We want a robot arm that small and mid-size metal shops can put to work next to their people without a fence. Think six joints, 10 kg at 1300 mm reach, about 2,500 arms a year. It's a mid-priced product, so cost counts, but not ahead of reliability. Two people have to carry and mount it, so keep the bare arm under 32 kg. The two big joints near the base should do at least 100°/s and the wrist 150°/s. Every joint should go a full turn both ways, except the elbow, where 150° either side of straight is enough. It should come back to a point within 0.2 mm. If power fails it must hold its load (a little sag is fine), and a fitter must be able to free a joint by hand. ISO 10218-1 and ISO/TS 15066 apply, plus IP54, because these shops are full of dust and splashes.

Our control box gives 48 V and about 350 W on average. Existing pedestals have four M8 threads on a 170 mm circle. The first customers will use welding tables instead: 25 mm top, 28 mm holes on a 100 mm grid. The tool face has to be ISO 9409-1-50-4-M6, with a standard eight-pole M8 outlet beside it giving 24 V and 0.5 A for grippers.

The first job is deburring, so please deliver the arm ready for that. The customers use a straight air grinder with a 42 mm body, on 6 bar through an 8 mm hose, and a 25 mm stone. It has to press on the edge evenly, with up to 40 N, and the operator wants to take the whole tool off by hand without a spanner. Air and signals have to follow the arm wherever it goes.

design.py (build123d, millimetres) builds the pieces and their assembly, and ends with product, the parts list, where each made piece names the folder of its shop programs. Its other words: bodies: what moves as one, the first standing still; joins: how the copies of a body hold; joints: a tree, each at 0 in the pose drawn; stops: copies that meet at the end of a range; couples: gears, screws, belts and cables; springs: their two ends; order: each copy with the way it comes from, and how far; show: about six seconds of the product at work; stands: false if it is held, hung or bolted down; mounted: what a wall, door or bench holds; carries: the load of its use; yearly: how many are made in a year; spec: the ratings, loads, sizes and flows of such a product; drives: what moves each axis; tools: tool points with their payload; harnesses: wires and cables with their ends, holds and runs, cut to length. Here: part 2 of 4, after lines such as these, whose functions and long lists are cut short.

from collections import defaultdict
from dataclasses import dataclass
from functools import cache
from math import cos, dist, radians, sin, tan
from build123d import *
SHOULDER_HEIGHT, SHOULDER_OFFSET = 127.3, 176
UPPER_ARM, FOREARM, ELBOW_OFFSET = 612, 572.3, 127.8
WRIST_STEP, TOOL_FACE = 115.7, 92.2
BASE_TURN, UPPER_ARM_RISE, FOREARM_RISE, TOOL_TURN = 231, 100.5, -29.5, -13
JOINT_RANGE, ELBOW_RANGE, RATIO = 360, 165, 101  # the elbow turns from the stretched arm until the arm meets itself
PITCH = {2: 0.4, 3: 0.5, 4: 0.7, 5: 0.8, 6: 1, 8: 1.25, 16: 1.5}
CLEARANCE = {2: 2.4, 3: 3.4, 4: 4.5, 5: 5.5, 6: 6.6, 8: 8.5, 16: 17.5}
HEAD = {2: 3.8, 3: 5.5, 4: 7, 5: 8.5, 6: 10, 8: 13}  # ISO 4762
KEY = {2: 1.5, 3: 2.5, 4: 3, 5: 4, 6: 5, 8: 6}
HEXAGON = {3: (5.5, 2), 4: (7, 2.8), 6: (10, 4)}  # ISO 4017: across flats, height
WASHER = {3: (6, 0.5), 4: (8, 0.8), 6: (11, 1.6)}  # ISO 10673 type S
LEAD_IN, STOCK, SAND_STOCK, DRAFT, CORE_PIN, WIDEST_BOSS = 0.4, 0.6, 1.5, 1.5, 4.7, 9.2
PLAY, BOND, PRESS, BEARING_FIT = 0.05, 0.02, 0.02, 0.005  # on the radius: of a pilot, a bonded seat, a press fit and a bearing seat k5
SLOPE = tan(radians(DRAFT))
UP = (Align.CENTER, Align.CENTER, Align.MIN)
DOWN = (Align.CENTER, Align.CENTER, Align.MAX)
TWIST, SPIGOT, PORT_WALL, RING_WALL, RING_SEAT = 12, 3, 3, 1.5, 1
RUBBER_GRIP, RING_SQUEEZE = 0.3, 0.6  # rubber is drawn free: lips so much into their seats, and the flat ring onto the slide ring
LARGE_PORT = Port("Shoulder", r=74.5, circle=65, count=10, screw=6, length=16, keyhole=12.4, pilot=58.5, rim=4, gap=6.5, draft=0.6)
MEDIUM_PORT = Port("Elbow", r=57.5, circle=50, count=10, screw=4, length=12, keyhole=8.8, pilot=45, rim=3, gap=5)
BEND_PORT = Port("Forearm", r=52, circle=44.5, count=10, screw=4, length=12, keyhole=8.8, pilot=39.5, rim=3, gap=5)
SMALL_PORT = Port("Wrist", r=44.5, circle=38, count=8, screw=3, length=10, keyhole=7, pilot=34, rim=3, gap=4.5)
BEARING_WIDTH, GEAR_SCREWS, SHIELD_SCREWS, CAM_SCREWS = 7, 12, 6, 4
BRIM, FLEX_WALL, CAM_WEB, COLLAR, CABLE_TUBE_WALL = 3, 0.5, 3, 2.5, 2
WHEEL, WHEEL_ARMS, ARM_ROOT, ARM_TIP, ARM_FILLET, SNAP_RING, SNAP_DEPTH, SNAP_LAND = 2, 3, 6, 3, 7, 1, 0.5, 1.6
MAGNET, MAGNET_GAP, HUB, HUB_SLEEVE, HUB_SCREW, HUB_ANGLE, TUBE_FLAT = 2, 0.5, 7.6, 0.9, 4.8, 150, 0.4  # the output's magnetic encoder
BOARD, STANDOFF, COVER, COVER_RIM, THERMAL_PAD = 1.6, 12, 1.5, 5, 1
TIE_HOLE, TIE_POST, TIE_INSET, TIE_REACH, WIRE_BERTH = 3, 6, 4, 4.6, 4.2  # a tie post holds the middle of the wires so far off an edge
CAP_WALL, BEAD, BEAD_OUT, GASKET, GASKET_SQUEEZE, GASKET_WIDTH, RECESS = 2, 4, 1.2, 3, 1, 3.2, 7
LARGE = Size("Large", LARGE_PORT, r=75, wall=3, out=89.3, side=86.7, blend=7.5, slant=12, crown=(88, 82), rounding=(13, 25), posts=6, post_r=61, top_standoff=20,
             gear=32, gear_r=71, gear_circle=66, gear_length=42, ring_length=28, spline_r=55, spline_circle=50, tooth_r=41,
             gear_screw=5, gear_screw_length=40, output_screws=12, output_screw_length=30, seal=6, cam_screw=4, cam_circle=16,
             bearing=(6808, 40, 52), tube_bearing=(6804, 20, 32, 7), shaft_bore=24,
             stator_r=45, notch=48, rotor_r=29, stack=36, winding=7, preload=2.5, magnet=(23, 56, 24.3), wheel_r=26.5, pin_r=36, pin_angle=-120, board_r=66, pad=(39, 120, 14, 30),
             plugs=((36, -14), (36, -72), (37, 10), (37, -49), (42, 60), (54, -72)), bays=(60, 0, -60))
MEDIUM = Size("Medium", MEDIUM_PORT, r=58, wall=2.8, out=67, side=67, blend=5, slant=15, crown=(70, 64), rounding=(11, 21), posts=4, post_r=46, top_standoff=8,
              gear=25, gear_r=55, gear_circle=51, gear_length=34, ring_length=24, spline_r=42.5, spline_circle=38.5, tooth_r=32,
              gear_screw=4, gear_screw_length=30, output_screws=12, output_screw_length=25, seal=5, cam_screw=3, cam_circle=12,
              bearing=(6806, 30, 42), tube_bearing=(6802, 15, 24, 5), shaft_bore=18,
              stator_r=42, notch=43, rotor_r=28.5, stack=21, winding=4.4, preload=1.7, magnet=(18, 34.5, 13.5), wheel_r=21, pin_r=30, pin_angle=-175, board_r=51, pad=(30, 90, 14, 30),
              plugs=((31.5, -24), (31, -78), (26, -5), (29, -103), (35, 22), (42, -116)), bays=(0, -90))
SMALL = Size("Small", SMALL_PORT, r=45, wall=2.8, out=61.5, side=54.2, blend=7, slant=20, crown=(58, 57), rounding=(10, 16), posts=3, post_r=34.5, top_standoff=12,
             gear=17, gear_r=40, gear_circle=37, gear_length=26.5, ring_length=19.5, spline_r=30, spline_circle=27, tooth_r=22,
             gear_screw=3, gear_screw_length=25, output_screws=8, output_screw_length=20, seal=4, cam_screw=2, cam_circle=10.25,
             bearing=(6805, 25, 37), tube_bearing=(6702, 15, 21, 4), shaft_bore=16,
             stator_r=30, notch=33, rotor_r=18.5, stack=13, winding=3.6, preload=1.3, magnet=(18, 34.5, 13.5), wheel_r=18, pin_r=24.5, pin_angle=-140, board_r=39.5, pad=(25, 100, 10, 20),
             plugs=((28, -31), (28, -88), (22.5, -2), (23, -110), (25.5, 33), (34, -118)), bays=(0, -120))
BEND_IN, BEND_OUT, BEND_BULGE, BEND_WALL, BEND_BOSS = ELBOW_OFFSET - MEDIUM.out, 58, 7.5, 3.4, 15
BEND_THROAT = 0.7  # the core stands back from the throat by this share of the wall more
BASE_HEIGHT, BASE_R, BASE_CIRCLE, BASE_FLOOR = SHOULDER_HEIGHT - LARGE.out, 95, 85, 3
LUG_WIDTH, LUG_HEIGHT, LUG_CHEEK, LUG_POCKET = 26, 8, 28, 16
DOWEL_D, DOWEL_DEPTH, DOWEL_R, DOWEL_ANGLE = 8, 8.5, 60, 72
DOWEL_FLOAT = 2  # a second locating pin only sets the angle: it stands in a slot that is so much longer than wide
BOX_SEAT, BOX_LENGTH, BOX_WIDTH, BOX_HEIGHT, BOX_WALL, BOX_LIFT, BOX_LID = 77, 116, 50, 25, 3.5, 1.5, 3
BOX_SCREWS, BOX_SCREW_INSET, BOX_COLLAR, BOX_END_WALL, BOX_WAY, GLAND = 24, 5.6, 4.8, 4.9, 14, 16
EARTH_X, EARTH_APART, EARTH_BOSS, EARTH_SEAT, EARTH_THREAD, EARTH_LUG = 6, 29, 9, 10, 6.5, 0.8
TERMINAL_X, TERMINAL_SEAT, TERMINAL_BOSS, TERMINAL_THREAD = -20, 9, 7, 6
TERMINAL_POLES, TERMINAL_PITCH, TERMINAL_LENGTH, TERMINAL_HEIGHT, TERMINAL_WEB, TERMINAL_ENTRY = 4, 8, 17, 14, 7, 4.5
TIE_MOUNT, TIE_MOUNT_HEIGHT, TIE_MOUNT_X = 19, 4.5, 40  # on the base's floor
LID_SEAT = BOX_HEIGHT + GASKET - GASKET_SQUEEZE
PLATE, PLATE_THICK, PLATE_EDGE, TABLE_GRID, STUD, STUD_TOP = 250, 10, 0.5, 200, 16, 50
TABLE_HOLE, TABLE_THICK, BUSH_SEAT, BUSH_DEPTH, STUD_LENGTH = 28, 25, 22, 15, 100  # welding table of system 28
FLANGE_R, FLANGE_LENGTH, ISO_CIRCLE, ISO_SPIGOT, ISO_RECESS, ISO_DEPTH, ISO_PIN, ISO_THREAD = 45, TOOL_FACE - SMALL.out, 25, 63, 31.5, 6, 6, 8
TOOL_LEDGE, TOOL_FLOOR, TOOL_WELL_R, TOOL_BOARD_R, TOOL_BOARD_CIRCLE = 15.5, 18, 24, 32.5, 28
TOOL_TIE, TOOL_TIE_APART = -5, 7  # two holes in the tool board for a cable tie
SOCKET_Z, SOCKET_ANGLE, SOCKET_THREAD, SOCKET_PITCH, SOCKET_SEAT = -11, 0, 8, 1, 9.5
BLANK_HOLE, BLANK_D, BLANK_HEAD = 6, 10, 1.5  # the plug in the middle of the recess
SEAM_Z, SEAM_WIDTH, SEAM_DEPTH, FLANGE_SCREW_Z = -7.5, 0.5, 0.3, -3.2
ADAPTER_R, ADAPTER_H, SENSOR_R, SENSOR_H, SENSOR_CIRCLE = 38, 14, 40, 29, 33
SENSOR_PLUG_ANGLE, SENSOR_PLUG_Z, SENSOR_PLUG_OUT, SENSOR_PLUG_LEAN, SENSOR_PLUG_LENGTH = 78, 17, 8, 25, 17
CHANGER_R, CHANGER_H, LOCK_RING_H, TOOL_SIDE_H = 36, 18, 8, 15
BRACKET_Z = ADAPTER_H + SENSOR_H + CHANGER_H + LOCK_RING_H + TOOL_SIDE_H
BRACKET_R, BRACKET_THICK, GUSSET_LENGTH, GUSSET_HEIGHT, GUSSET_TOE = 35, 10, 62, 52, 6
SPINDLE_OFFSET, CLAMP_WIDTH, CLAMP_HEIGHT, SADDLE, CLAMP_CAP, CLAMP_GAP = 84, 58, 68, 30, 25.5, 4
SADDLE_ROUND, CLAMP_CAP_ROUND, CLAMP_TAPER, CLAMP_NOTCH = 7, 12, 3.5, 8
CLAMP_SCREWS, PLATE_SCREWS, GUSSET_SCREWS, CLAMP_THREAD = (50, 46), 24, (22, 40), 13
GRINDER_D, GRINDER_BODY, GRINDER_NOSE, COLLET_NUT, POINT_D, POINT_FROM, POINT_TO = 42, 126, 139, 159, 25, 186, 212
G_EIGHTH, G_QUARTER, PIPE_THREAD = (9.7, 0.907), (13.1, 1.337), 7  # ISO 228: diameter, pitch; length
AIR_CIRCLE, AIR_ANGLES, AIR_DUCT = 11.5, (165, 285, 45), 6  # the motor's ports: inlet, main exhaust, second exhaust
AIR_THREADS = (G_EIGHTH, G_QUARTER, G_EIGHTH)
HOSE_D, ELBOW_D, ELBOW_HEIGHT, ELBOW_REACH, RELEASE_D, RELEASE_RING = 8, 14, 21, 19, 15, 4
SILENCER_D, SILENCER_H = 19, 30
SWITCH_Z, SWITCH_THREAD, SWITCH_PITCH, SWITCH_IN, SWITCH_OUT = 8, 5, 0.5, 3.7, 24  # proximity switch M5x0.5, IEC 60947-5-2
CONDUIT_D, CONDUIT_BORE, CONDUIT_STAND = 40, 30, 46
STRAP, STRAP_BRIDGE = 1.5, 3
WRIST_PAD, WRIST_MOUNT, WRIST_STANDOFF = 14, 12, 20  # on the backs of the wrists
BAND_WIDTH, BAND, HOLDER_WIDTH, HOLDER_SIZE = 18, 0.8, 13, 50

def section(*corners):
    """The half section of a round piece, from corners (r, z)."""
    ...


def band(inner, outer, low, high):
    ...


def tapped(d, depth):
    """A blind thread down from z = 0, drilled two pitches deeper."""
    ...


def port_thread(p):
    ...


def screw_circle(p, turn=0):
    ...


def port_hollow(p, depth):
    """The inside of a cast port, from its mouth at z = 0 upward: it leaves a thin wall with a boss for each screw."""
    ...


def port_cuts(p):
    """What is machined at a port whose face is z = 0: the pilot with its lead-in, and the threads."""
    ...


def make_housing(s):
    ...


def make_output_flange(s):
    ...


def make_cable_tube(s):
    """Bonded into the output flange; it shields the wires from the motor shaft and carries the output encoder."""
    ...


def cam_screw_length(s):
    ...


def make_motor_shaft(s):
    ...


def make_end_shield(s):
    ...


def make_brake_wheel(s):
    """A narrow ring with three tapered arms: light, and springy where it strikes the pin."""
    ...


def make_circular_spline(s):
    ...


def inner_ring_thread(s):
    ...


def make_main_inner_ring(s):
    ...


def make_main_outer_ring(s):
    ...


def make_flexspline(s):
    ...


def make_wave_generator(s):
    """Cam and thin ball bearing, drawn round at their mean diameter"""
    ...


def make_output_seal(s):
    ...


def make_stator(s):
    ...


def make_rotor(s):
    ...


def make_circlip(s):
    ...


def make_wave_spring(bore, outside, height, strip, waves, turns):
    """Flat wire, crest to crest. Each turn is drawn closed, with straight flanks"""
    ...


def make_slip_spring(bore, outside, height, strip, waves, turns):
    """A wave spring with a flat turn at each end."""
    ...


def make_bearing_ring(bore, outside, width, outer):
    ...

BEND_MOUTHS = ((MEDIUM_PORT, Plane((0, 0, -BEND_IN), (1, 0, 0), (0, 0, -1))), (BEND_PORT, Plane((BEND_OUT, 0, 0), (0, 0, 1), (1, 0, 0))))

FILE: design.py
@cache
def bend_skin(wall=0):
    """The elbow turns a quarter about its inner corner and narrows from the joint to the forearm."""
    with BuildPart() as skin:
        for angle in range(0, 91, 15):
            a, share = radians(angle), sin(radians(angle)) ** 2
            r = MEDIUM_PORT.r + (BEND_PORT.r - MEDIUM_PORT.r) * share
            back = BEND_OUT + (BEND_IN - BEND_OUT) * share + STOCK + r + BEND_BULGE * sin(2 * a) ** 2 - wall
            throat = (BEND_OUT - MEDIUM_PORT.r) * (1 - share ** 2) + (BEND_IN - BEND_PORT.r) * share ** 2 + STOCK + wall * (1 + BEND_THROAT * sin(2 * a))
            outward = Vector(-cos(a), 0, sin(a))
            with BuildSketch(Plane(Vector(BEND_OUT + STOCK, 0, -BEND_IN - STOCK) + outward * (back + throat) / 2, outward, (sin(a), 0, cos(a)))):
                Ellipse((back - throat) / 2, r - wall)
        loft()
    return skin.part


@cache
def bend_room():
    """The cored hollow, which leaves a boss for each screw."""
    with BuildPart() as room:
        add(bend_skin(BEND_WALL))
        for p, plane in BEND_MOUTHS:
            with BuildSketch(plane.offset(2 * STOCK)):
                with PolarLocations(p.pilot - SAND_STOCK, p.count, 180 / p.count):
                    SlotOverall(p.r - p.pilot + 10, 2 * p.screw + 1, align=(Align.MIN, Align.CENTER))
            extrude(amount=-BEND_BOSS, taper=DRAFT, mode=Mode.SUBTRACT)
    return room.part


def make_elbow_bend():
    with BuildPart() as bend:
        add(bend_skin())
        add(bend_room(), mode=Mode.SUBTRACT)
        for p, plane in BEND_MOUTHS:
            split(bisect_by=plane, keep=Keep.BOTTOM)
            with Locations(plane):
                add(port_cuts(p), mode=Mode.SUBTRACT)
    return bend.part


# ======== Base

BOX_AXIS = BOX_LIFT + BOX_HEIGHT / 2 + 1  # height of the cable in the base


@cache
def base_skin():
    height = BASE_HEIGHT + 2 * STOCK
    with BuildPart() as skin:
        with BuildSketch(Plane.XY.offset(-STOCK)):
            with PolarLocations(0, 2, 45, 180):
                SlotOverall(2 * BASE_R, LUG_WIDTH)
        extrude(amount=LUG_CHEEK, taper=DRAFT)
        revolve(section((0, -STOCK), (BASE_R + 1, -STOCK), (BASE_R + 1, LUG_HEIGHT - 3), (LARGE_PORT.r - 2, LUG_CHEEK), (0, LUG_CHEEK)), Axis.Z, mode=Mode.INTERSECT)
        with Locations((0, 0, -STOCK)):
            Cone(LARGE_PORT.r + height * SLOPE, LARGE_PORT.r, height, align=UP)
        with BuildSketch(Plane((BOX_SEAT + 2 * STOCK, 0, -STOCK))):  # pad for the cable box
            RectangleRounded(12, BOX_SCREWS + 10, 2, align=(Align.MAX, Align.CENTER))
        extrude(amount=BOX_LIFT + BOX_HEIGHT + BOX_LID + STOCK, taper=DRAFT)
        with Locations((0, 0, LUG_HEIGHT + STOCK)), PolarLocations(BASE_CIRCLE, 4, 45):
            Cone(LUG_POCKET / 2 - 0.8, LUG_POCKET / 2 - 0.2, LUG_CHEEK, align=UP, mode=Mode.SUBTRACT)
    return skin.part


@cache
def base_undersides():
    """What is cored from below: the locating holes, and the roots of the lugs."""
    with BuildPart() as cores:
        with Locations((0, 0, -STOCK)):
            with PolarLocations(DOWEL_R, 2, DOWEL_ANGLE):
                Cone(DOWEL_D / 2 - 0.5, DOWEL_D / 2 - 1, DOWEL_DEPTH, align=UP)
            with PolarLocations(LARGE_PORT.r - 0.5, 4, 45), GridLocations(0, LUG_POCKET, 1, 2):
                Cone(2.5, 1.8, LUG_HEIGHT + 6, align=UP)
    return cores.part


@cache
def base_room():
    with BuildPart() as room:
        with Locations(Plane.XY.offset(BASE_HEIGHT + STOCK).reverse()):
            add(port_hollow(LARGE_PORT, BASE_HEIGHT + STOCK - BASE_FLOOR))
        with PolarLocations(DOWEL_R, 2, DOWEL_ANGLE):
            Cone(DOWEL_D - 0.5, DOWEL_D - 1, DOWEL_DEPTH + 5, align=UP, mode=Mode.SUBTRACT)
    return room.part


def dowel_slot(d, r, angle):
    with BuildSketch() as slot:
        with PolarLocations(r, 1, angle):
            SlotCenterToCenter(DOWEL_FLOAT, d)
    return slot.sketch


def make_base_foot():
    with BuildPart() as base:
        add(base_skin())
        add(base_room(), mode=Mode.SUBTRACT)
        add(base_undersides(), mode=Mode.SUBTRACT)
        split(bisect_by=Plane.XY)
        split(bisect_by=Plane.XY.offset(BASE_HEIGHT), keep=Keep.BOTTOM)
        split(bisect_by=Plane.YZ.offset(BOX_SEAT), keep=Keep.BOTTOM)
        with Locations((0, 0, BASE_HEIGHT)):
            add(port_cuts(LARGE_PORT), mode=Mode.SUBTRACT)
        with Locations((0, 0, LUG_HEIGHT)), PolarLocations(BASE_CIRCLE, 4, 45):
            Hole(CLEARANCE[8] / 2)
            Cylinder(LUG_POCKET / 2, LUG_CHEEK, align=UP, mode=Mode.SUBTRACT)
        with PolarLocations(DOWEL_R, 1, DOWEL_ANGLE):
            Hole(DOWEL_D / 2, DOWEL_DEPTH)
            Hole(DOWEL_D / 2 - 0.1, DOWEL_DEPTH + 1)
        extrude(dowel_slot(DOWEL_D, DOWEL_R, DOWEL_ANGLE + 180), amount=DOWEL_DEPTH, mode=Mode.SUBTRACT)
        with Locations(Plane((BOX_SEAT, 0, BOX_AXIS), (0, 1, 0), (1, 0, 0))):
            Hole(BOX_WAY / 2, 10)
            with GridLocations(BOX_SCREWS, 0, 2, 1):
                add(tapped(4, 8.5), mode=Mode.SUBTRACT)
    return base.part


def lid_screws():
    return GridLocations(BOX_LENGTH - 2 * BOX_SCREW_INSET, BOX_WIDTH - 2 * BOX_SCREW_INSET, 2, 2)


def earth_screws():
    return Locations(*[(EARTH_X, side * EARTH_APART / 2, EARTH_SEAT) for side in (1, -1)])


def terminal_screws():
    return GridLocations(0, 2 * TERMINAL_PITCH, 1, 2)


@cache
def box_skin():
    with BuildPart() as skin:
        with BuildSketch(Plane.XY.offset(BOX_HEIGHT)):
            RectangleRounded(BOX_LENGTH + 4 * STOCK, BOX_WIDTH, 4)
        extrude(amount=-BOX_HEIGHT, taper=DRAFT)
        with Locations((0, 0, BOX_HEIGHT)), lid_screws():  # the lid is screwed down on these, which sets the gasket's squeeze
            Cone(BOX_COLLAR / 2, BOX_COLLAR / 2 - 0.1, LID_SEAT - BOX_HEIGHT, align=UP)
    return skin.part


@cache
def box_room():
    with BuildPart() as room:
        with BuildSketch(Plane.XY.offset(BOX_HEIGHT)) as mouth:
            Rectangle(BOX_LENGTH - 2 * BOX_WALL - 2, BOX_WIDTH - 2 * BOX_WALL + 2)
            with GridLocations(BOX_LENGTH, BOX_WIDTH, 2, 2):
                Rectangle(2 * BOX_SCREW_INSET + 6, 2 * BOX_SCREW_INSET + 6, mode=Mode.SUBTRACT)
            fillet(mouth.vertices(), 1.5)
        extrude(amount=2.5 - BOX_HEIGHT, taper=DRAFT)
        with Locations((0, 0, STOCK)), earth_screws():
            Cone(EARTH_BOSS / 2 + 0.1, EARTH_BOSS / 2 - 0.3, EARTH_SEAT, align=DOWN, mode=Mode.SUBTRACT)
        with Locations((TERMINAL_X, 0, TERMINAL_SEAT)), terminal_screws():
            Cone(TERMINAL_BOSS / 2 + 0.1, TERMINAL_BOSS / 2 - 0.3, TERMINAL_SEAT, align=DOWN, mode=Mode.SUBTRACT)
    return room.part


def make_cable_box():
    """Takes the arm cable into the base."""
    with BuildPart() as box:
        add(box_skin())
        add(box_room(), mode=Mode.SUBTRACT)
        Box(BOX_LENGTH, 2 * BOX_WIDTH, 4 * BOX_HEIGHT, mode=Mode.INTERSECT)
        with Locations((0, 0, LID_SEAT)), lid_screws():
            add(tapped(3, 7.5), mode=Mode.SUBTRACT)
        with earth_screws():  # faced, and left bare
            Cylinder(EARTH_BOSS / 2, 2 * STOCK, align=UP, mode=Mode.SUBTRACT)
            add(tapped(4, EARTH_THREAD), mode=Mode.SUBTRACT)
        with Locations((TERMINAL_X, 0, TERMINAL_SEAT)), terminal_screws():
            add(tapped(2, TERMINAL_THREAD), mode=Mode.SUBTRACT)
        with Locations(Plane((BOX_LENGTH / 2, 0, BOX_AXIS - BOX_LIFT), (0, 1, 0), (1, 0, 0))):
            Hole(GLAND / 2, 8)
        with Locations(Plane((-BOX_LENGTH / 2, 0, BOX_AXIS - BOX_LIFT), (0, 1, 0), (1, 0, 0))):
            Hole(BOX_WAY / 2, 8)
            with GridLocations(BOX_SCREWS, 0, 2, 1):
                Hole(CLEARANCE[4] / 2, 8)
    return box.part


def make_box_lid():
    with BuildPart() as lid:
        with BuildSketch():
            RectangleRounded(BOX_LENGTH - 0.6, BOX_WIDTH, 3)
            with lid_screws():
                Circle(CLEARANCE[3] / 2, mode=Mode.SUBTRACT)
        extrude(amount=BOX_LID)
    return lid.part


def make_box_gasket():
    with BuildPart() as gasket:
        with BuildSketch():
            RectangleRounded(BOX_LENGTH, BOX_WIDTH, 4)
            RectangleRounded(BOX_LENGTH - 2 * GASKET_WIDTH, BOX_WIDTH - 2 * GASKET_WIDTH, 2, mode=Mode.SUBTRACT)
        extrude(amount=GASKET)
    return gasket.part


def make_gland():
    with BuildPart() as gland:
        with BuildSketch():
            RegularPolygon(19 / 2, 6, major_radius=False)
        extrude(amount=3.5)
        revolve(section((0, -8), (8, -8), (8, 0), (7.6, 0), (7.6, 5.5), (10.6, 5.5), (10.6, 20), (7.6, 25), (0, 25)), Axis.Z)
        Hole(5)
    return gland.part


def make_terminal_strip():
    """Feed-through screw terminals with wire guards; the wires enter along X."""
    with BuildPart() as strip:
        Box(TERMINAL_LENGTH, TERMINAL_POLES * TERMINAL_PITCH - 2, TERMINAL_WEB, align=UP)
        with GridLocations(TERMINAL_PITCH, TERMINAL_PITCH, 2, TERMINAL_POLES):
            Cylinder(2.8, TERMINAL_HEIGHT, align=UP)
            with Locations((0, 0, TERMINAL_HEIGHT)):
                Hole(2, 4)
        with GridLocations(TERMINAL_LENGTH, TERMINAL_PITCH, 2, TERMINAL_POLES), Locations((0, 0, TERMINAL_ENTRY)):
            Cylinder(1.7, 6, rotation=(0, 90, 0), mode=Mode.SUBTRACT)
        with terminal_screws():
            Hole(CLEARANCE[2] / 2)
    return strip.part


def make_tie_mount():
    with BuildPart() as mount:
        Box(TIE_MOUNT, TIE_MOUNT, 1.5, align=UP)
        Box(8, 6, TIE_MOUNT_HEIGHT, align=UP)
        with Locations((0, 0, 1.5)):
            Box(4.2, 6, 1.6, align=UP, mode=Mode.SUBTRACT)
    return mount.part


def make_cable_bush():
    r = BOX_WAY / 2
    with BuildPart() as bush:
        revolve(section((r - 1.5, -12, 0.5), (r + RUBBER_GRIP, -12, 0.5), (r + RUBBER_GRIP, 0), (r + 1, 0), (r + 1, 1.5), (r - 1.5, 1.5, 0.5)), Axis.Z)
    return bush.part


def plate_outline():
    with BuildSketch() as outline:
        RectangleRounded(PLATE, PLATE, 3)
    return outline.sketch


def make_adapter_plate():
    with BuildPart() as plate:
        with BuildSketch():
            add(plate_outline())
            with GridLocations(TABLE_GRID, TABLE_GRID, 2, 2):
                Circle(BUSH_SEAT / 2, mode=Mode.SUBTRACT)
            with PolarLocations(BASE_CIRCLE, 4, 45):
                Circle(8 / 2, mode=Mode.SUBTRACT)
            with PolarLocations(DOWEL_R, 2, DOWEL_ANGLE):
                Circle(DOWEL_D / 2 - PRESS, mode=Mode.SUBTRACT)
        extrude(amount=PLATE_THICK)
        chamfer([edge for face in plate.faces().filter_by(Plane.XY) for edge in face.outer_wire().edges()], PLATE_EDGE)
    return plate.part


def make_table_bush():
    """Pressed into the plate from below; it locates the plate in a 28 mm hole of the table"""
    bore, seat, pilot, top = CLEARANCE[STUD] / 2, BUSH_SEAT / 2 + PRESS, TABLE_HOLE / 2 - 0.02, PLATE_THICK - 1
    with BuildPart() as bush:
        revolve(section((bore, -BUSH_DEPTH), (pilot, -BUSH_DEPTH, 1), (pilot, 0), (seat, 0), (seat, top, LEAD_IN), (bore, top)), Axis.Z)
    return bush.part


# ======== Tool flange

SOCKET_PLANE, FLANGE_SCREW_PLANE = (Plane(Rot(0, 0, SOCKET_ANGLE) * Plane((FLANGE_R - sunk, 0, z), (0, 1, 0), (1, 0, 0)).location) for sunk, z in ((1, SOCKET_Z), (0.5, FLANGE_SCREW_Z)))


def make_tool_flange():
    """Its face is ISO 9409-1-50-4-M6."""
    p, face = SMALL_PORT, -FLANGE_LENGTH
    with BuildPart() as flange:
        revolve(section((0, face + ISO_DEPTH), (ISO_RECESS / 2, face + ISO_DEPTH), (ISO_RECESS / 2, face, LEAD_IN), (ISO_SPIGOT / 2, face, 0.6), (ISO_SPIGOT / 2, face + ISO_DEPTH),
                        (FLANGE_R, face + ISO_DEPTH, 2), (FLANGE_R, 0, LEAD_IN), (p.pilot, 0, LEAD_IN), (p.pilot, -TOOL_LEDGE), (TOOL_WELL_R, -TOOL_LEDGE),
                        (TOOL_WELL_R, -TOOL_FLOOR), (0, -TOOL_FLOOR)), Axis.Z)
        revolve(band(FLANGE_R - SEAM_DEPTH, FLANGE_R, SEAM_Z - SEAM_WIDTH, SEAM_Z), Axis.Z, mode=Mode.SUBTRACT)
        with screw_circle(p):
            add(tapped(p.screw, port_thread(p)), mode=Mode.SUBTRACT)
        with Locations((0, 0, -TOOL_LEDGE)), PolarLocations(TOOL_BOARD_CIRCLE, 2, 90):
            add(tapped(3, 5.5), mode=Mode.SUBTRACT)
        with Locations(Plane((0, 0, face), (1, 0, 0), (0, 0, -1))):
            with PolarLocations(ISO_CIRCLE, 4, 45):
                add(tapped(6, ISO_THREAD), mode=Mode.SUBTRACT)
            with Locations((ISO_CIRCLE, 0)):
                Hole(ISO_PIN / 2, ISO_DEPTH + 0.5)
                Hole(ISO_PIN / 2 - 0.1, ISO_DEPTH + 1.5)
        Hole(BLANK_HOLE / 2)
        with Locations(SOCKET_PLANE):
            Cylinder(SOCKET_SEAT / 2, 2, align=UP, mode=Mode.SUBTRACT)
            Hole(SOCKET_THREAD / 2, FLANGE_R - p.pilot)
        with Locations(FLANGE_SCREW_PLANE):
            Cylinder(3, 2, align=UP, mode=Mode.SUBTRACT)
            add(tapped(3, 5), mode=Mode.SUBTRACT)
    return flange.part


def make_blanking_plug():
    r = BLANK_HOLE / 2 + RUBBER_GRIP / 2
    with BuildPart() as plug:
        revolve(section((0, -5), (r, -5, 0.6), (r, 0), (BLANK_D / 2, 0), (BLANK_D / 2, BLANK_HEAD, 0.5), (2, BLANK_HEAD, 0.3), (2, -1), (0, -1)), Axis.Z)
    return plug.part


def make_tool_board():
    with BuildPart() as board:
        Cylinder(TOOL_BOARD_R, BOARD, align=UP)
        with PolarLocations(TOOL_BOARD_CIRCLE, 2, 90):
            Hole(3.2 / 2)
        with Locations((TOOL_TIE, 0)), GridLocations(0, TOOL_TIE_APART, 1, 2):
            Hole(TIE_HOLE / 2)
    return board.part


def make_tool_socket():
    """M8 panel plug, eight poles, IEC 61076-2-104."""
    with BuildPart() as socket:
        Cylinder(SOCKET_SEAT / 2 - 0.1, 1, align=UP)
        revolve(section((0, -8), (SOCKET_THREAD / 2, -8), (SOCKET_THREAD / 2, 11), (3, 11), (3, 5), (0, 5)), Axis.Z)
    return socket.part


# ======== Deburring tool

def iso_screws():
    return PolarLocations(ISO_CIRCLE, 4, 45)


def make_sensor_adapter():
    with BuildPart() as adapter:
        revolve(section((10, -4, LEAD_IN), (ISO_RECESS / 2 - 0.02, -4, LEAD_IN), (ISO_RECESS / 2 - 0.02, 0), (ADAPTER_R, 0, 0.6), (ADAPTER_R, ADAPTER_H, 0.6), (10, ADAPTER_H, LEAD_IN)), Axis.Z)
        with Locations((0, 0, ADAPTER_H)):
            with iso_screws():
                CounterBoreHole(CLEARANCE[6] / 2, 5.5, 8)
            with PolarLocations(SENSOR_CIRCLE, 4):
                add(tapped(4, 8.5), mode=Mode.SUBTRACT)
        extrude(dowel_slot(ISO_PIN, ISO_CIRCLE, 0), amount=ADAPTER_H, mode=Mode.SUBTRACT)
    return adapter.part


SENSOR_PLUG = Rot(0, 0, SENSOR_PLUG_ANGLE) * Pos(SENSOR_R + SENSOR_PLUG_OUT, 0, SENSOR_PLUG_Z) * Rot(180 - SENSOR_PLUG_LEAN, 0, 0)  # its Z is the cable's way out


def make_force_sensor():
    with BuildPart() as sensor:
        revolve(section((0, -2), (10 - PLAY, -2, LEAD_IN), (10 - PLAY, 0), (SENSOR_R, 0, 1), (SENSOR_R, SENSOR_H - 4, 1), (CHANGER_R + 1.5, SENSOR_H - 4), (CHANGER_R + 1.5, SENSOR_H),
                        (ISO_RECESS / 2, SENSOR_H, LEAD_IN), (ISO_RECESS / 2, SENSOR_H - 4), (0, SENSOR_H - 4)), Axis.Z)
        with Locations((0, 0, SENSOR_H)):
            with PolarLocations(SENSOR_CIRCLE, 4):
                CounterBoreHole(CLEARANCE[4] / 2, 3.75, SENSOR_H - 23)
            with iso_screws():
                add(tapped(6, 10), mode=Mode.SUBTRACT)
        with Locations(Rot(0, 0, SENSOR_PLUG_ANGLE) * Pos(SENSOR_R - 2, 0, SENSOR_PLUG_Z) * Rot(0, 90, 0)):  # its angled plug
            Cylinder(6, SENSOR_PLUG_OUT + 8, align=UP)
        with Locations(SENSOR_PLUG):
            Cone(5.5, 4, SENSOR_PLUG_LENGTH, align=UP)
    return sensor.part


def make_changer_master():
    with BuildPart() as master:
        revolve(section((0, -3), (ISO_RECESS / 2 - PLAY, -3, LEAD_IN), (ISO_RECESS / 2 - PLAY, 0), (CHANGER_R, 0, 1), (CHANGER_R, CHANGER_H, 1), (0, CHANGER_H)), Axis.Z)
        with Locations((0, 0, CHANGER_H)), iso_screws():
            CounterBoreHole(CLEARANCE[6] / 2, 5.5, CHANGER_H - 8)
        with Locations(Rot(0, 0, 112) * Pos(CHANGER_R - 2, 0, CHANGER_H / 2) * Rot(0, 90, 0)):  # release button
            Cylinder(4, 4, align=UP)
    return master.part


def make_changer_tool_side():
    top = LOCK_RING_H + TOOL_SIDE_H
    with BuildPart() as side:
        revolve(section((0, 0), (CHANGER_R - 5, 0, 1), (CHANGER_R - 5, LOCK_RING_H), (CHANGER_R, LOCK_RING_H, 1), (CHANGER_R, top - 8), (CHANGER_R - 1, top - 7), (CHANGER_R, top - 6),
                        (CHANGER_R, top, 1), (10 - PLAY, top), (10 - PLAY, top + 3, LEAD_IN), (0, top + 3)), Axis.Z)
        with Locations((0, 0, top)), iso_screws():
            add(tapped(6, 12), mode=Mode.SUBTRACT)
    return side.part


SADDLE_BACK = SPINDLE_OFFSET - SADDLE


def make_bracket_plate():
    with BuildPart() as plate:
        with BuildSketch() as outline:
            Circle(BRACKET_R)
            Polygon((0, -BRACKET_R), (SADDLE_BACK, -CLAMP_WIDTH / 2), (SADDLE_BACK, CLAMP_WIDTH / 2), (0, BRACKET_R), align=None)
        extrude(amount=BRACKET_THICK)
        Hole(10)
        with iso_screws():
            Hole(CLEARANCE[6] / 2)
        with Locations(Plane((SADDLE_BACK - GUSSET_SCREWS[0], 0, 0), z_dir=(0, 0, -1))):
            CounterBoreHole(CLEARANCE[5] / 2, 4.75, 5.5)
        with Locations(Plane((SADDLE_BACK, 0, BRACKET_THICK / 2), (0, 1, 0), (1, 0, 0))), GridLocations(PLATE_SCREWS, 0, 2, 1):
            add(tapped(4, CLAMP_THREAD), mode=Mode.SUBTRACT)
    return plate.part


def make_gusset():
    """Lies flat: its square corner is the origin, X runs back under the plate and Y down the saddle."""
    with BuildPart() as gusset:
        with BuildSketch():
            Polygon((0, 0), (GUSSET_LENGTH, 0), (GUSSET_LENGTH, GUSSET_TOE), (GUSSET_TOE, GUSSET_HEIGHT), (0, GUSSET_HEIGHT), align=None)
        extrude(amount=BRACKET_THICK)
        with Locations(Plane((GUSSET_SCREWS[0], 0, BRACKET_THICK / 2), z_dir=(0, -1, 0))):
            add(tapped(5, 13), mode=Mode.SUBTRACT)
        with Locations(*[Plane((0, z - BRACKET_THICK, BRACKET_THICK / 2), z_dir=(-1, 0, 0)) for z in GUSSET_SCREWS]):
            add(tapped(4, CLAMP_THREAD), mode=Mode.SUBTRACT)
    return gusset.part


SADDLE_HOLES = [(-PLATE_SCREWS / 2, BRACKET_THICK / 2), (PLATE_SCREWS / 2, BRACKET_THICK / 2), *((0, z) for z in GUSSET_SCREWS)]  # y, z
CLAMP_HOLES = [(y * CLAMP_SCREWS[0] / 2, (CLAMP_HEIGHT + z * CLAMP_SCREWS[1]) / 2) for y in (-1, 1) for z in (-1, 1)]
SADDLE_SEAT, CLAMP_SEAT = 4.5 - SADDLE, 16  # where the screw heads bear, from the spindle


def clamp_outline():
    with BuildSketch() as outline:
        with Locations((-SADDLE, 0)):
            Rectangle(SADDLE + CLAMP_CAP, CLAMP_WIDTH, align=(Align.MIN, Align.CENTER))
        fillet(outline.vertices().group_by(Axis.X)[0], SADDLE_ROUND)
        fillet(outline.vertices().group_by(Axis.X)[-1], CLAMP_CAP_ROUND)
    return outline.sketch


def clamp_half(side):
    """The saddle's (-1) or the cap's (1) share of a rounded sleeve, which tapers to the grinder at its lower end."""
    with BuildPart() as half:
        extrude(clamp_outline(), amount=CLAMP_HEIGHT)
        chamfer(half.edges().group_by(Axis.Z)[-1], CLAMP_TAPER)
        Hole(GRINDER_D / 2)
        split(bisect_by=Plane((side * CLAMP_GAP / 2, 0, 0), z_dir=(side, 0, 0)))
    return half.part


def make_clamp_saddle():
    with BuildPart() as saddle:
        add(clamp_half(-1))
        with Locations(Plane.YZ), Locations(*SADDLE_HOLES):
            CounterBoreHole(CLEARANCE[4] / 2, 4, -SADDLE_SEAT)
        with Locations(Plane.YZ.offset(-CLAMP_GAP / 2)), Locations(*CLAMP_HOLES):
            add(tapped(4, CLAMP_THREAD), mode=Mode.SUBTRACT)
    return saddle.part


def make_clamp_cap():
    with BuildPart() as cap:
        add(clamp_half(1))
        with BuildSketch(Plane.YZ.offset(CLAMP_SEAT)):  # notches for the screw heads, open to the sides
            for y, z in CLAMP_HOLES:
                SlotCenterPoint((2 * y, z), (y, z), CLAMP_NOTCH)
        extrude(amount=CLAMP_CAP, mode=Mode.SUBTRACT)
        with Locations(Plane.YZ.offset(CLAMP_CAP)):
            with Locations(*CLAMP_HOLES):
                Hole(CLEARANCE[4] / 2)
            with Locations((0, SWITCH_Z)):
                Hole(SWITCH_THREAD / 2)
    return cap.part


def make_proximity_switch():
    r = SWITCH_THREAD / 2
    with BuildPart() as switch:
        with BuildSketch():
            RegularPolygon(7 / 2, 6, major_radius=False)
        extrude(amount=2.5)
        revolve(section((0, -SWITCH_IN), (r, -SWITCH_IN), (r, 10, 0.4), (r - 0.6, 10), (r - 0.6, 11), (r + 0.2, 11), (r - 0.5, SWITCH_OUT), (0, SWITCH_OUT)), Axis.Z)
    return switch.part


AIR_PORTS = [Rot(0, 0, angle) * Pos(AIR_CIRCLE, 0, 0) * Rot(0, 0, -angle) * Rot(180, 0, 0) for angle in AIR_ANGLES]  # their Z points out of the grinder's back


def make_grinder():
    with BuildPart() as grinder:
        revolve(section((0, 0), (GRINDER_D / 2, 0, 1.5), (GRINDER_D / 2, GRINDER_BODY - 6), (GRINDER_D / 2 - 3, GRINDER_BODY), (15, GRINDER_BODY),
                        (13, GRINDER_NOSE), (6 + PLAY, GRINDER_NOSE), (6 + PLAY, 90), (15, 90), (15, 30), (0, 30)), Axis.Z)
        for port, (d, _) in zip(AIR_PORTS, AIR_THREADS):  # each leads to the vane chamber
            with Locations(port):
                CounterBoreHole(AIR_DUCT / 2, d / 2, PIPE_THREAD + 1, 31)
    return grinder.part


def make_grinder_spindle():
    with BuildPart() as spindle:
        revolve(section((0, 30.1), (14.5, 30.1), (14.5, 89.9), (6, 89.9), (6, GRINDER_NOSE + 1), (11, GRINDER_NOSE + 1), (11, COLLET_NUT - 9), (0, COLLET_NUT - 9)), Axis.Z)
        with BuildSketch(Plane.XY.offset(COLLET_NUT)):
            RegularPolygon(19 / 2, 6, major_radius=False)
        extrude(amount=-9)
        with Locations((0, 0, COLLET_NUT)):
            Hole(3.2, 20)
        revolve(band(3, 3.8, COLLET_NUT - 20, COLLET_NUT - 1), Axis.Z, mode=Mode.SUBTRACT)
    return spindle.part


def make_collet():
    with BuildPart() as collet:
        revolve(band(2.98, 3.78, COLLET_NUT - 20, COLLET_NUT - 1), Axis.Z)
        with Locations((0, 0, COLLET_NUT)), PolarLocations(3.4, 3):
            Box(2, 0.6, 17, align=DOWN, mode=Mode.SUBTRACT)
    return collet.part


def make_mounted_point():
    with BuildPart() as point:
        revolve(section((0, COLLET_NUT - 20), (3, COLLET_NUT - 20), (3, POINT_FROM), (POINT_D / 2, POINT_FROM, 2), (POINT_D / 2, POINT_TO, 2), (0, POINT_TO)), Axis.Z)
    return point.part


def hexagon_nipple(pipe, across, height):
    """A male pipe thread under a hexagon, which bears on z = 0."""
    with BuildPart() as nipple:
        with BuildSketch():
            RegularPolygon(across / 2, 6, major_radius=False)
        extrude(amount=height)
        Cylinder(pipe[0] / 2, PIPE_THREAD, align=DOWN)
    return nipple.part


ELBOW_MOUTH = Plane((ELBOW_REACH, 0, ELBOW_HEIGHT), (0, 1, 0), (1, 0, 0)).location

def make_air_fitting():
    """Swivel elbow, G1/8 to an 8 mm push-in socket along X."""
    with BuildPart() as fitting:
        add(hexagon_nipple(G_EIGHTH, 13, 7))
        revolve(section((0, 7), (6, 7), (6, ELBOW_HEIGHT + 8, 2.5), (0, ELBOW_HEIGHT + 8)), Axis.Z)
        with Locations(ELBOW_MOUTH):
            Cylinder(ELBOW_D / 2, ELBOW_REACH - 2, align=DOWN)
            CounterBoreHole(AIR_DUCT / 2 - 0.25, HOSE_D / 2 + 1, 5, ELBOW_REACH)
        Hole(AIR_DUCT / 2, ELBOW_HEIGHT + AIR_DUCT / 2)
    return fitting.part


def make_release_ring():
    """The elbow's collet: pushed in, it lets the hose go. z = 0 is the elbow's mouth."""
    bore, sleeve = HOSE_D / 2, HOSE_D / 2 + 1 + PRESS
    with BuildPart() as ring:
        revolve(section((bore, -4), (sleeve, -4, 0.3), (sleeve, 1), (RELEASE_D / 2, 1), (RELEASE_D / 2, RELEASE_RING, 0.8), (bore, RELEASE_RING)), Axis.Z)
    return ring.part


def make_silencer():
    """A porous sleeve between the nipple and a hexagon lid."""
    with BuildPart() as silencer:
        add(hexagon_nipple(G_QUARTER, 16, 4))
        revolve(section((0, 4), (SILENCER_D / 2, 4, 1), (SILENCER_D / 2, SILENCER_H - 3, 0.6), (0, SILENCER_H - 3)), Axis.Z)
        with BuildSketch(Plane.XY.offset(SILENCER_H)):
            RegularPolygon(17 / 2, 6, major_radius=False)
        extrude(amount=-3)
        chamfer(silencer.edges().group_by(Axis.Z)[-1], 0.6)
        revolve(section((0, -PIPE_THREAD), (4.5, -PIPE_THREAD), (4.5, 6), (SILENCER_D / 2 - 2, 6), (SILENCER_D / 2 - 2, SILENCER_H - 4), (0, SILENCER_H - 4)), Axis.Z, mode=Mode.SUBTRACT)
    return silencer.part


def make_flat_silencer():
    """A button of sintered bronze in a brass nipple."""
    with BuildPart() as silencer:
        add(hexagon_nipple(G_EIGHTH, 13, 5))
        revolve(section((0, 5), (5.5, 5), (5.5, 8, 1.5), (0, 8)), Axis.Z)
        revolve(band(0, AIR_DUCT / 2, -PIPE_THREAD, 6), Axis.Z, mode=Mode.SUBTRACT)
    return silencer.part


# ======== Dress pack

def make_band_clamp(tube):
    """Stainless band with a T-bolt, and a seat for the conduit holder at +X."""
    r = tube[0] / 2
    with BuildPart() as clamp:
        Cylinder(r + BAND, BAND_WIDTH)
        with Locations((r - 3, 0)), GridLocations(0, 24, 1, 2):
            Box(16, 12, BAND_WIDTH, align=(Align.MIN, Align.CENTER, Align.CENTER))
        fillet(clamp.edges().filter_by(Axis.Z).group_by(Axis.X)[-1], 4)
        Cylinder(r, BAND_WIDTH, mode=Mode.SUBTRACT)
        with Locations((r, 0)):
            Box(8, 12, BAND_WIDTH, mode=Mode.SUBTRACT)
        with Locations((r + CONDUIT_STAND - HOLDER_SIZE / 2, 0)):
            Box(3, 36, BAND_WIDTH, align=(Align.MAX, Align.CENTER, Align.CENTER))
            with Locations((0, 12)):
                Box(10, 4, BAND_WIDTH, align=(Align.MAX, Align.CENTER, Align.CENTER))
        with Locations(Plane.XZ.shift_origin((r + 7, 0, 0))):
            Cylinder(CLEARANCE[6] / 2, 20, align=UP, mode=Mode.SUBTRACT)
            Cylinder(6 / 2, 20, align=DOWN, mode=Mode.SUBTRACT)
    return clamp.part


def make_conduit_holder():
    with BuildPart() as holder:
        with BuildSketch() as outline:
            RectangleRounded(HOLDER_SIZE, HOLDER_SIZE, 12)
            with Locations((HOLDER_SIZE / 2, -8)):  # latch
                RectangleRounded(9, 28, 2)
            Circle(CONDUIT_D / 2, mode=Mode.SUBTRACT)
        extrude(amount=HOLDER_WIDTH / 2, both=True)
    return holder.part


def make_wrist_mount(height):
    """A soft pad that takes the curve of a wrist's housing, whose axis runs along X, and a post with an eye for a cable tie"""
    r = SMALL_PORT.r
    with BuildPart() as mount:
        Cylinder(WRIST_PAD / 2, WRIST_PAD)
        with Locations((0, 0, -r)):
            Cylinder(r + 1.5, 2 * WRIST_PAD, rotation=(0, 90, 0), mode=Mode.INTERSECT)
            Cylinder(r, 2 * WRIST_PAD, rotation=(0, 90, 0), mode=Mode.SUBTRACT)
        with Locations((0, 0, height)):
            Box(6, 8, height - 0.5, align=DOWN)
        with Locations((0, 0, height - 1.3)):
            Box(3.6, 8, 1.5, align=DOWN, mode=Mode.SUBTRACT)
    return mount.part


def make_strap(r, width, lock_angle, tail, tip):
    """Lies round the tool, with a bridge at +X to which the hose is tied. A long tail is kinked outward, and goes on as the tip."""
    with BuildPart() as strap:
        with BuildSketch():
            Circle(r + STRAP)
            with Locations((r + STRAP_BRIDGE + STRAP, 0)):
                RectangleRounded(10, 16, 2, align=(Align.MAX, Align.CENTER))
            with Locations((r + STRAP_BRIDGE, 0)):
                Rectangle(10, 16 - 2 * STRAP, align=(Align.MAX, Align.CENTER), mode=Mode.SUBTRACT)
            with PolarLocations(r + STRAP, 1, lock_angle):
                RectangleRounded(8, 7, 1)
                Rectangle(STRAP, tail, align=(Align.MIN, Align.MAX))
                if tip:
                    with Locations((0, -tail)):
                        SlotOverall(tip, STRAP, align=(Align.MIN, Align.CENTER))
            Circle(r, mode=Mode.SUBTRACT)
        extrude(amount=width / 2, both=True)
    return strap.part


# ======== Fasteners

@cache
def make_socket_screw(d, length):
    with BuildPart() as screw:
        revolve(section((0, -length), (d / 2, -length), (d / 2, 0), (HEAD[d] / 2, 0), (HEAD[d] / 2, d, d / 10), (0, d)), Axis.Z)
        with BuildSketch(Plane.XY.offset(d)):
            RegularPolygon(KEY[d] / 2, 6, major_radius=False)
        extrude(amount=-0.55 * d, mode=Mode.SUBTRACT)
    return screw.part


def make_hexalobular_screw(length):
    """M3, with a T10 socket."""
    with BuildPart() as screw:
        revolve(section((0, -length), (1.5, -length), (1.5, 0), (HEAD[3] / 2, 0), (HEAD[3] / 2, 3, 0.3), (0, 3)), Axis.Z)
        with BuildSketch(Plane.XY.offset(3)):
            Circle(1.4)
            with PolarLocations(1.55, 6):
                Circle(0.55, mode=Mode.SUBTRACT)
        extrude(amount=-1.3, mode=Mode.SUBTRACT)
    return screw.part


def make_button_screw(length):
    with BuildPart() as screw:
        revolve(section((0, -length), (1.5, -length), (1.5, 0), (2.85, 0), (2.85, 0.3), (2.3, 1.1), (1.3, 1.65), (0, 1.65)), Axis.Z)
        with BuildSketch(Plane.XY.offset(1.65)):
            RegularPolygon(1, 6, major_radius=False)
        extrude(amount=-1.1, mode=Mode.SUBTRACT)
    return screw.part


def make_hexagon_screw(p):
    """With its captive washer."""
    (flats, height), (washer_d, washer) = HEXAGON[p.screw], WASHER[p.screw]
    with BuildPart() as screw:
        Cylinder(p.screw / 2, p.length - washer, align=DOWN)
        Cylinder(washer_d / 2, washer, align=UP)
        with BuildSketch(Plane.XY.offset(washer)):
            RegularPolygon(flats / 2, 6, major_radius=False)
        extrude(amount=height)
    return screw.part


def make_standoff(length):
    """Hexagon standoff, M3 male and female."""
    with BuildPart() as standoff:
        with BuildSketch():
            RegularPolygon(5.5 / 2, 6, major_radius=False, rotation=30)
        extrude(amount=length)
        Cylinder(3 / 2, 6, align=DOWN)
        with Locations((0, 0, length)):
            Hole(3 / 2, 7)
    return standoff.part


def make_rod(d, length, align=DOWN):
    """Studs, set screws and dowels."""
    with BuildPart() as rod:
        Cylinder(d / 2, length, align=align)
        chamfer(rod.edges().filter_by(GeomType.CIRCLE), d / 12)
    return rod.part


def make_table_nut():
    with BuildPart() as nut:
        with BuildSketch():
            RegularPolygon(24 / 2, 6, major_radius=False)
            Circle(STUD / 2, mode=Mode.SUBTRACT)
        extrude(amount=14.8)
    return nut.part


# ======== Where the axes lie

def heading(rise):
    return Vector(cos(radians(rise)), 0, sin(radians(rise)))


def frame(origin, x, z):
    return Plane(origin, x, z).location


def point(place, x=0, y=0, z=0):
    return [round(v, 2) for v in (place * Pos(x, y, z)).position]


def way(place, x=0, y=0, z=0):
    return [round(v, 6) for v in (place * Pos(x, y, z)).position - place.position]


def polar(r, angle, z=0):
    return Rot(0, 0, angle) * Pos(r, 0, z)


EX, EY, EZ, FLIP = Vector(1, 0, 0), Vector(0, 1, 0), Vector(0, 0, 1), Rot(180, 0, 0)
UPPER_WAY, FORE_WAY = heading(UPPER_ARM_RISE), heading(FOREARM_RISE)
TABLE = Pos(0, 0, STUD_LENGTH - STUD_TOP) * Rot(0, 0, BASE_TURN)  # the welding table's top; the studs reach down through it to z = 0
BASE = TABLE * Pos(0, 0, PLATE_THICK)
J1 = frame(BASE.position + EZ * SHOULDER_HEIGHT, -EY, EZ)
J2 = frame(J1.position - EY * SHOULDER_OFFSET, UPPER_WAY, -EY)
J3 = frame(J2.position + UPPER_WAY * UPPER_ARM, -UPPER_WAY, -EY)
BEND = frame(J3.position + EY * ELBOW_OFFSET, FORE_WAY, EY)
J4 = frame(BEND.position + FORE_WAY * FOREARM, -FORE_WAY, EY)
J5 = frame(J4.position - EY * WRIST_STEP, EY, -EX)
J6 = frame(J5.position + EX * WRIST_STEP, -EX, EZ)
FLANGE = Pos(J6.position - EZ * SMALL.out) * Rot(0, 0, TOOL_TURN)
TOOL = FLANGE * Pos(0, 0, -FLANGE_LENGTH) * FLIP
BRACKET = TOOL * Pos(0, 0, BRACKET_Z)
SPINDLE = BRACKET * Pos(SPINDLE_OFFSET, 0, 0)
INLET, EXHAUST, VENT = (SPINDLE * port * Rot(0, 0, -85) for port in AIR_PORTS)
HOSE_SOCKET = INLET * ELBOW_MOUTH
BOX = BASE * Pos(BOX_SEAT + BOX_LENGTH / 2, 0, BOX_LIFT)
BEND_PORTS = [BEND * plane.location for _, plane in BEND_MOUTHS]

# ======== The list of pieces, their copies and the order of assembly
# Screws go in with medium thread locker, but for those of caps and lid. Glue is retaining compound on round seats and epoxy in the tubes' laps.

GREY, BLUE, BRIGHT, STEEL, BLACK = "#a9a5a8 paint", "#b5d5ea plastic", "aluminium", "steel", "black plastic"
FOAM = "foam"  # self-adhesive closed-cell EPDM
pieces, recipes, places = {}, {}, defaultdict(list)
bodies = defaultdict(list, base=[])
joins, joints, couples, drives, stops, springs, order, harnesses = ([] for _ in range(8))


def made(name, material, finish, make, *sizes, **words):
    pieces[name] = {"folder": name.lower().replace(" ", "_"), "material": material, "finish": finish, **words}
    recipes[name] = (make, sizes)
    return name


def bought(name, sold_as, make, *sizes, **words):
    pieces[name] = {"bought": sold_as, **words}
    recipes[name] = (make, sizes)
    return name


def fit(piece, body, place):
    places[piece].append(place)
    bodies[body].append(f"{piece}-{len(places[piece])}")
    return bodies[body][-1]


def fit_all(piece, body, place, pattern):
    return [fit(piece, body, place * spot) for spot in pattern]


def put(copies, place, side, travel):
    """A step of the order: the copies come along the Z of place, from above (1) or below (-1)."""
    return {"put": [copies] if isinstance(copies, str) else list(copies), "from": way(place, z=side), "travel": round(travel)}


def thread(male, d, start, end, spot=Location(), pitch=None):
    return {"male": male, "d": d, "pitch": pitch or PITCH[d], "from": point(spot, z=start), "to": point(spot, z=end)}


def socket_screw(d, length):
    return bought(f"Screw M{d}x{length}", f"ISO4762 M{d}x{length}", make_socket_screw, d, length)


def button_screw(length):
    return bought(f"Button screw M3x{length}", f"ISO7380 M3x{length}", make_button_screw, length, finish="stainless steel")


def sealing_screw():
    return bought("Sealing screw M3x8", "button head sealing screw M3x8, O-ring under the head", make_button_screw, 8,
                  material="stainless steel 304", finish="stainless steel", threads=[thread(True, 3, 0, -8)])


def grease_screw():
    return bought("Grease screw", "hexalobular socket head cap screw ISO 14579 M3x4", make_hexalobular_screw, 4,
                  material="stainless steel 304", finish="stainless steel", threads=[thread(True, 3, 0, -4)])


def standoff(length):
    return bought(f"Standoff M3x{length}", f"hexagon standoff M3x{length}, male and female", make_standoff, length, material="brass", finish="nickel",
                  grams=round(0.2 * length, 1), threads=[thread(True, 3, 0, -6), thread(False, 3, length, length - 7)])


def bearing(number, bore, outside, width, inner_body, outer_body, place):
    """All have rubbing seals on both sides. Those of the motor's front bearing and of the cable tube's bearing shut the gear's grease in."""
    rings = [bought(f"Bearing {number} {ring} ring", f"sealed ball bearing {number}-2RS, {bore} x {outside} x {width}",
                    make_bearing_ring, bore, outside, width, ring == "outer", material="bearing steel 100Cr6", finish=STEEL,
                    grams=round(share * (outside ** 2 - bore ** 2) * width / 240, 1)) for ring, share in (("inner", 0.4), ("outer", 0.6))]
    return fit(rings[0], inner_body, place), fit(rings[1], outer_body, place)


def start_screws(p, body, port):
    """The hexagon screws are started in the port; once the flange is on, a flat spanner tightens them through the gap."""
    screw = bought(f"Hexagon screw M{p.screw}x{p.length}", f"hexagon screw with captive washer ISO 10644 M{p.screw}x{p.length} 10.9", make_hexagon_screw, p,
                   material="bolt steel 23MnB4", finish="zinc steel", threads=[thread(True, p.screw, 0, WASHER[p.screw][1] - p.length)])
    return put(fit_all(screw, body, port * Pos(0, 0, p.rim), screw_circle(p)), port, 1, 30)


def twist_on(group, port, side):
    """A group comes onto a connection, from the flange's side (1) or the port's (-1)."""
    return {**put(f"@{group}", port, side, 40), "turn": {"at": list(port.position), "axis": way(port, z=1), "angle": -side * TWIST}}


@dataclass(frozen=True)
class WaveSpring:
    width: float
    strip: float
    waves: int
    turns: int
    squeeze: float  # free length less fitted length
    newtons: float  # as fitted


@dataclass(frozen=True)
class Rating:
    """At the joint, the motor's torque times 101 times 0.75 for the gear's losses; the drive limits the current to the joint's peak."""
    rated: float  # N m at the joint
    peak: float
    speed: float
    motor_torque: tuple  # continuous, peak
    motor_amps: tuple  # continuous, and at the joint's peak
    motor_ohms: float  # between two leads; at top speed the back-EMF is 40 V, and rated torque takes 43 V
    motor_grams: tuple  # stator, rotor
    gear_grams: tuple  # circular spline, inner ring, outer ring, flexspline, wave generator
    gear_torque: tuple  # limits: average, repeated peak
    slip: WaveSpring  # presses the brake wheel on its circlip
    preload: WaveSpring  # keeps the motor shaft on its front bearing against the gear's thrust: 207, 120 and 66 N at the peak


# The brake wheels' faces are greased with MoS2 paste (friction 0.12), and each rotor is checked with a torque wrench: it slips at 2.9, 1.4 and 0.48 N m, within 7%.
# With the gear's losses that is 390, 190 and 65 N m at the joint: over the drive's peak, and under the gear's.
RATINGS = {LARGE: Rating(270, 330, 120, (3.6, 9), (19, 23), 0.12, (1100, 290), (415, 860, 1140, 200, 325), (281, 433),
                         WaveSpring(4.5, 0.55, 6, 4, 2.9, 520), WaveSpring(1.8, 1.4, 4, 1, 2.1, 300)),
           MEDIUM: Rating(132, 150, 180, (1.75, 4.5), (14, 16), 0.2, (500, 255), (170, 410, 520, 80, 130), (140, 204),
                          WaveSpring(4, 0.45, 5, 3, 2.7, 320), WaveSpring(1.8, 1, 4, 1, 1.7, 180)),
           SMALL: Rating(31, 56, 180, (0.42, 1.3), (3.4, 6), 1, (175, 40), (60, 180, 230, 45, 55), (51, 70),
                         WaveSpring(3.5, 0.3, 5, 3, 2.6, 128), WaveSpring(1.8, 0.8, 4, 1, 1.2, 100))}


def fit_motor(s, j, name, case):
    """Stator, rotor shaft with its brake wheel, and end shield."""
    n, rotor_body, rating = s.name, f"{name} rotor", RATINGS[s]
    motor = f"frameless servo motor {2 * s.stator_r} x {s.stack}, 48 V, {rating.motor_torque[0]} N m at {rating.motor_amps[0]} A, {rating.motor_ohms} ohms, peak {rating.motor_torque[1]} N m, rotor bore H6"
    housing = fit(made(f"{n} housing", "aluminium A380", GREY, make_housing, s), case, j)
    stator = fit(bought(f"{n} stator", motor, make_stator, s, material="copper", finish="copper", grams=rating.motor_grams[0]), case, j)
    shaft = fit(made(f"{n} motor shaft", "steel C45", STEEL, make_motor_shaft, s), rotor_body, j)
    rotor = fit(bought(f"{n} rotor", motor, make_rotor, s, material="steel", finish="blackened steel", grams=rating.motor_grams[1]), rotor_body, j)
    seat, slip, room = round(2 * s.wheel_seat), rating.slip, s.wheel - s.stack_top
    spring = fit(bought(f"{n} slip springs", f"crest-to-crest wave spring with shim ends for a {seat} mm shaft, free length {room + slip.squeeze:g} mm, {slip.newtons} N as fitted",
                        make_slip_spring, seat + 1, seat + 1 + 2 * slip.width, room + 0.2, slip.strip, slip.waves, slip.turns,
                        material="spring steel", finish=STEEL, flexible=True), rotor_body, j * Pos(0, 0, s.stack_top))
    wheel = fit(made(f"{n} brake wheel", "steel C45", "blackened steel", make_brake_wheel, s), f"{name} brake wheel", j * polar(0, s.pin_angle + 180 / WHEEL_ARMS, s.wheel))
    snap_ring = fit(bought(f"Circlip {seat}", f"circlip for a {seat} mm shaft, light series", make_circlip, s,
                           material="spring steel", finish="blackened steel", flexible=True), rotor_body, j * Pos(0, 0, s.wheel + WHEEL))
    front, rear = (bearing(*s.bearing, BEARING_WIDTH, rotor_body, case, j * Pos(0, 0, z)) for z in (s.front_bearing, s.rear_bearing))
    wave, outside = rating.preload, s.bearing[2] - 0.4
    preload = fit(bought(f"{n} preload spring", f"wave spring of two nested turns for a {s.bearing[2]} mm ball bearing, free length {s.preload + wave.squeeze:g} mm, {wave.newtons} N as fitted",
                         make_wave_spring, outside - 2 * wave.width, outside, s.preload, wave.strip, wave.waves, wave.turns,
                         material="spring steel", finish=STEEL, flexible=True), case, j * Pos(0, 0, s.rear_bearing + BEARING_WIDTH))
    shield = fit(made(f"{n} end shield", "aluminium A380", BRIGHT, make_end_shield, s), case, j)
    screws = fit_all(socket_screw(3, 10), case, j * Pos(0, 0, s.deck), PolarLocations(s.shield_circle, SHIELD_SCREWS, 180 / SHIELD_SCREWS))
    joins.extend([[stator, housing, "glue"], [rotor, shaft, "press"], [front[0], shaft, "press"], [rear[0], shaft, "press"]])
    joints.append({"name": f"{name} brake wheel", "type": "hinge", "on": rotor_body, "moves": f"{name} brake wheel", "at": list(j.position), "axis": way(j, z=1), "holds_by": [spring, wheel]})
    far = 2.5 * s.r
    steps = [{"put": [housing]}, put(stator, j, 1, far),
             {"group": rotor_body, "steps": [{"put": [shaft]}, put(front, j, -1, far), *(put(copy, j, 1, far) for copy in (rotor, spring, wheel, snap_ring, rear))]},
             *(put(copy, j, 1, far) for copy in (f"@{rotor_body}", preload, shield, screws))]
    return steps, dict(housing=housing, stator=stator, rotor=rotor, shaft=shaft, shield=shield)


def fit_gear(s, j, name, case, output, seat, copies):
    """Strain wave unit, seal, and the output flange with its cable tube."""
    n, rotor_body, turned = s.name, f"{name} rotor", seat * Pos(0, 0, s.out)
    average, peak = RATINGS[s].gear_torque
    unit = f"hollow strain wave reducer with crossed roller bearing, high-torque series, size {s.gear}, {RATIO}:1, {average} N m on average, peak {peak} N m"
    output_circle = PolarLocations(s.spline_circle, s.output_screws)
    holes = [thread(False, s.gear_screw, s.ring_face - 0.5, s.ring_face + inner_ring_thread(s), spot) for spot in output_circle]
    parts = [("circular spline", make_circular_spline, output, turned, {}), ("main bearing inner ring", make_main_inner_ring, output, turned, {"threads": holes}),
             ("main bearing outer ring", make_main_outer_ring, case, j, {}), ("flexspline", make_flexspline, case, j, {}), ("wave generator", make_wave_generator, rotor_body, j, {})]
    gear = [fit(bought(f"{n} {part}", unit, make, s, material="alloy steel 42CrMo4", finish=STEEL, grams=grams, **words), body, place)
            for (part, make, body, place, words), grams in zip(parts, RATINGS[s].gear_grams)]
    gear_screws = fit_all(socket_screw(s.gear_screw, s.gear_screw_length), case, j * Pos(0, 0, s.ring_face) * FLIP, PolarLocations(s.gear_circle, GEAR_SCREWS))
    cam_screws = fit_all(socket_screw(s.cam_screw, cam_screw_length(s)), rotor_body, j * Pos(0, 0, s.shaft_nose - CAM_WEB) * FLIP, PolarLocations(s.cam_circle, CAM_SCREWS))
    seal = fit(bought(f"{n} output seal", f"radial shaft seal {2 * (s.spline_r + COLLAR):g} x {2 * s.gear_r} x {s.seal}", make_output_seal, s, material="rubber NBR", finish="black rubber"), case, j)
    flange = fit(made(f"{n} output flange", "aluminium 6061-T6", BRIGHT, make_output_flange, s), output, turned)
    tube = fit(made(f"{n} cable tube", "aluminium 6061-T6", BRIGHT, make_cable_tube, s), output, j * Rot(0, 0, HUB_ANGLE))
    flange_screws = fit_all(socket_screw(s.gear_screw, s.output_screw_length), output, seat * FLIP, output_circle)
    steady = bearing(*s.tube_bearing, output, rotor_body, j * Pos(0, 0, s.shaft_end - s.tube_bearing[3]))
    joins.extend([[tube, flange, "glue"], [seal, copies["housing"], "press"], [steady[1], copies["shaft"], "glue"], [steady[0], tube, "press"]])
    copies.update(spline=gear[0], flexspline=gear[3], cam=gear[4], tube=tube)
    far = 2.5 * s.r
    return [put(gear, j, -1, far), put(gear_screws, j, -1, far), put(cam_screws, j, -1, far), put(seal, j, -1, far),
            {"group": f"{name} output", "steps": [{"put": [flange]}, put(tube, j, 1, 30)]},
            put(f"@{name} output", j, -1, far), put(flange_screws, j, -1, far), put(steady, j, 1, far)]
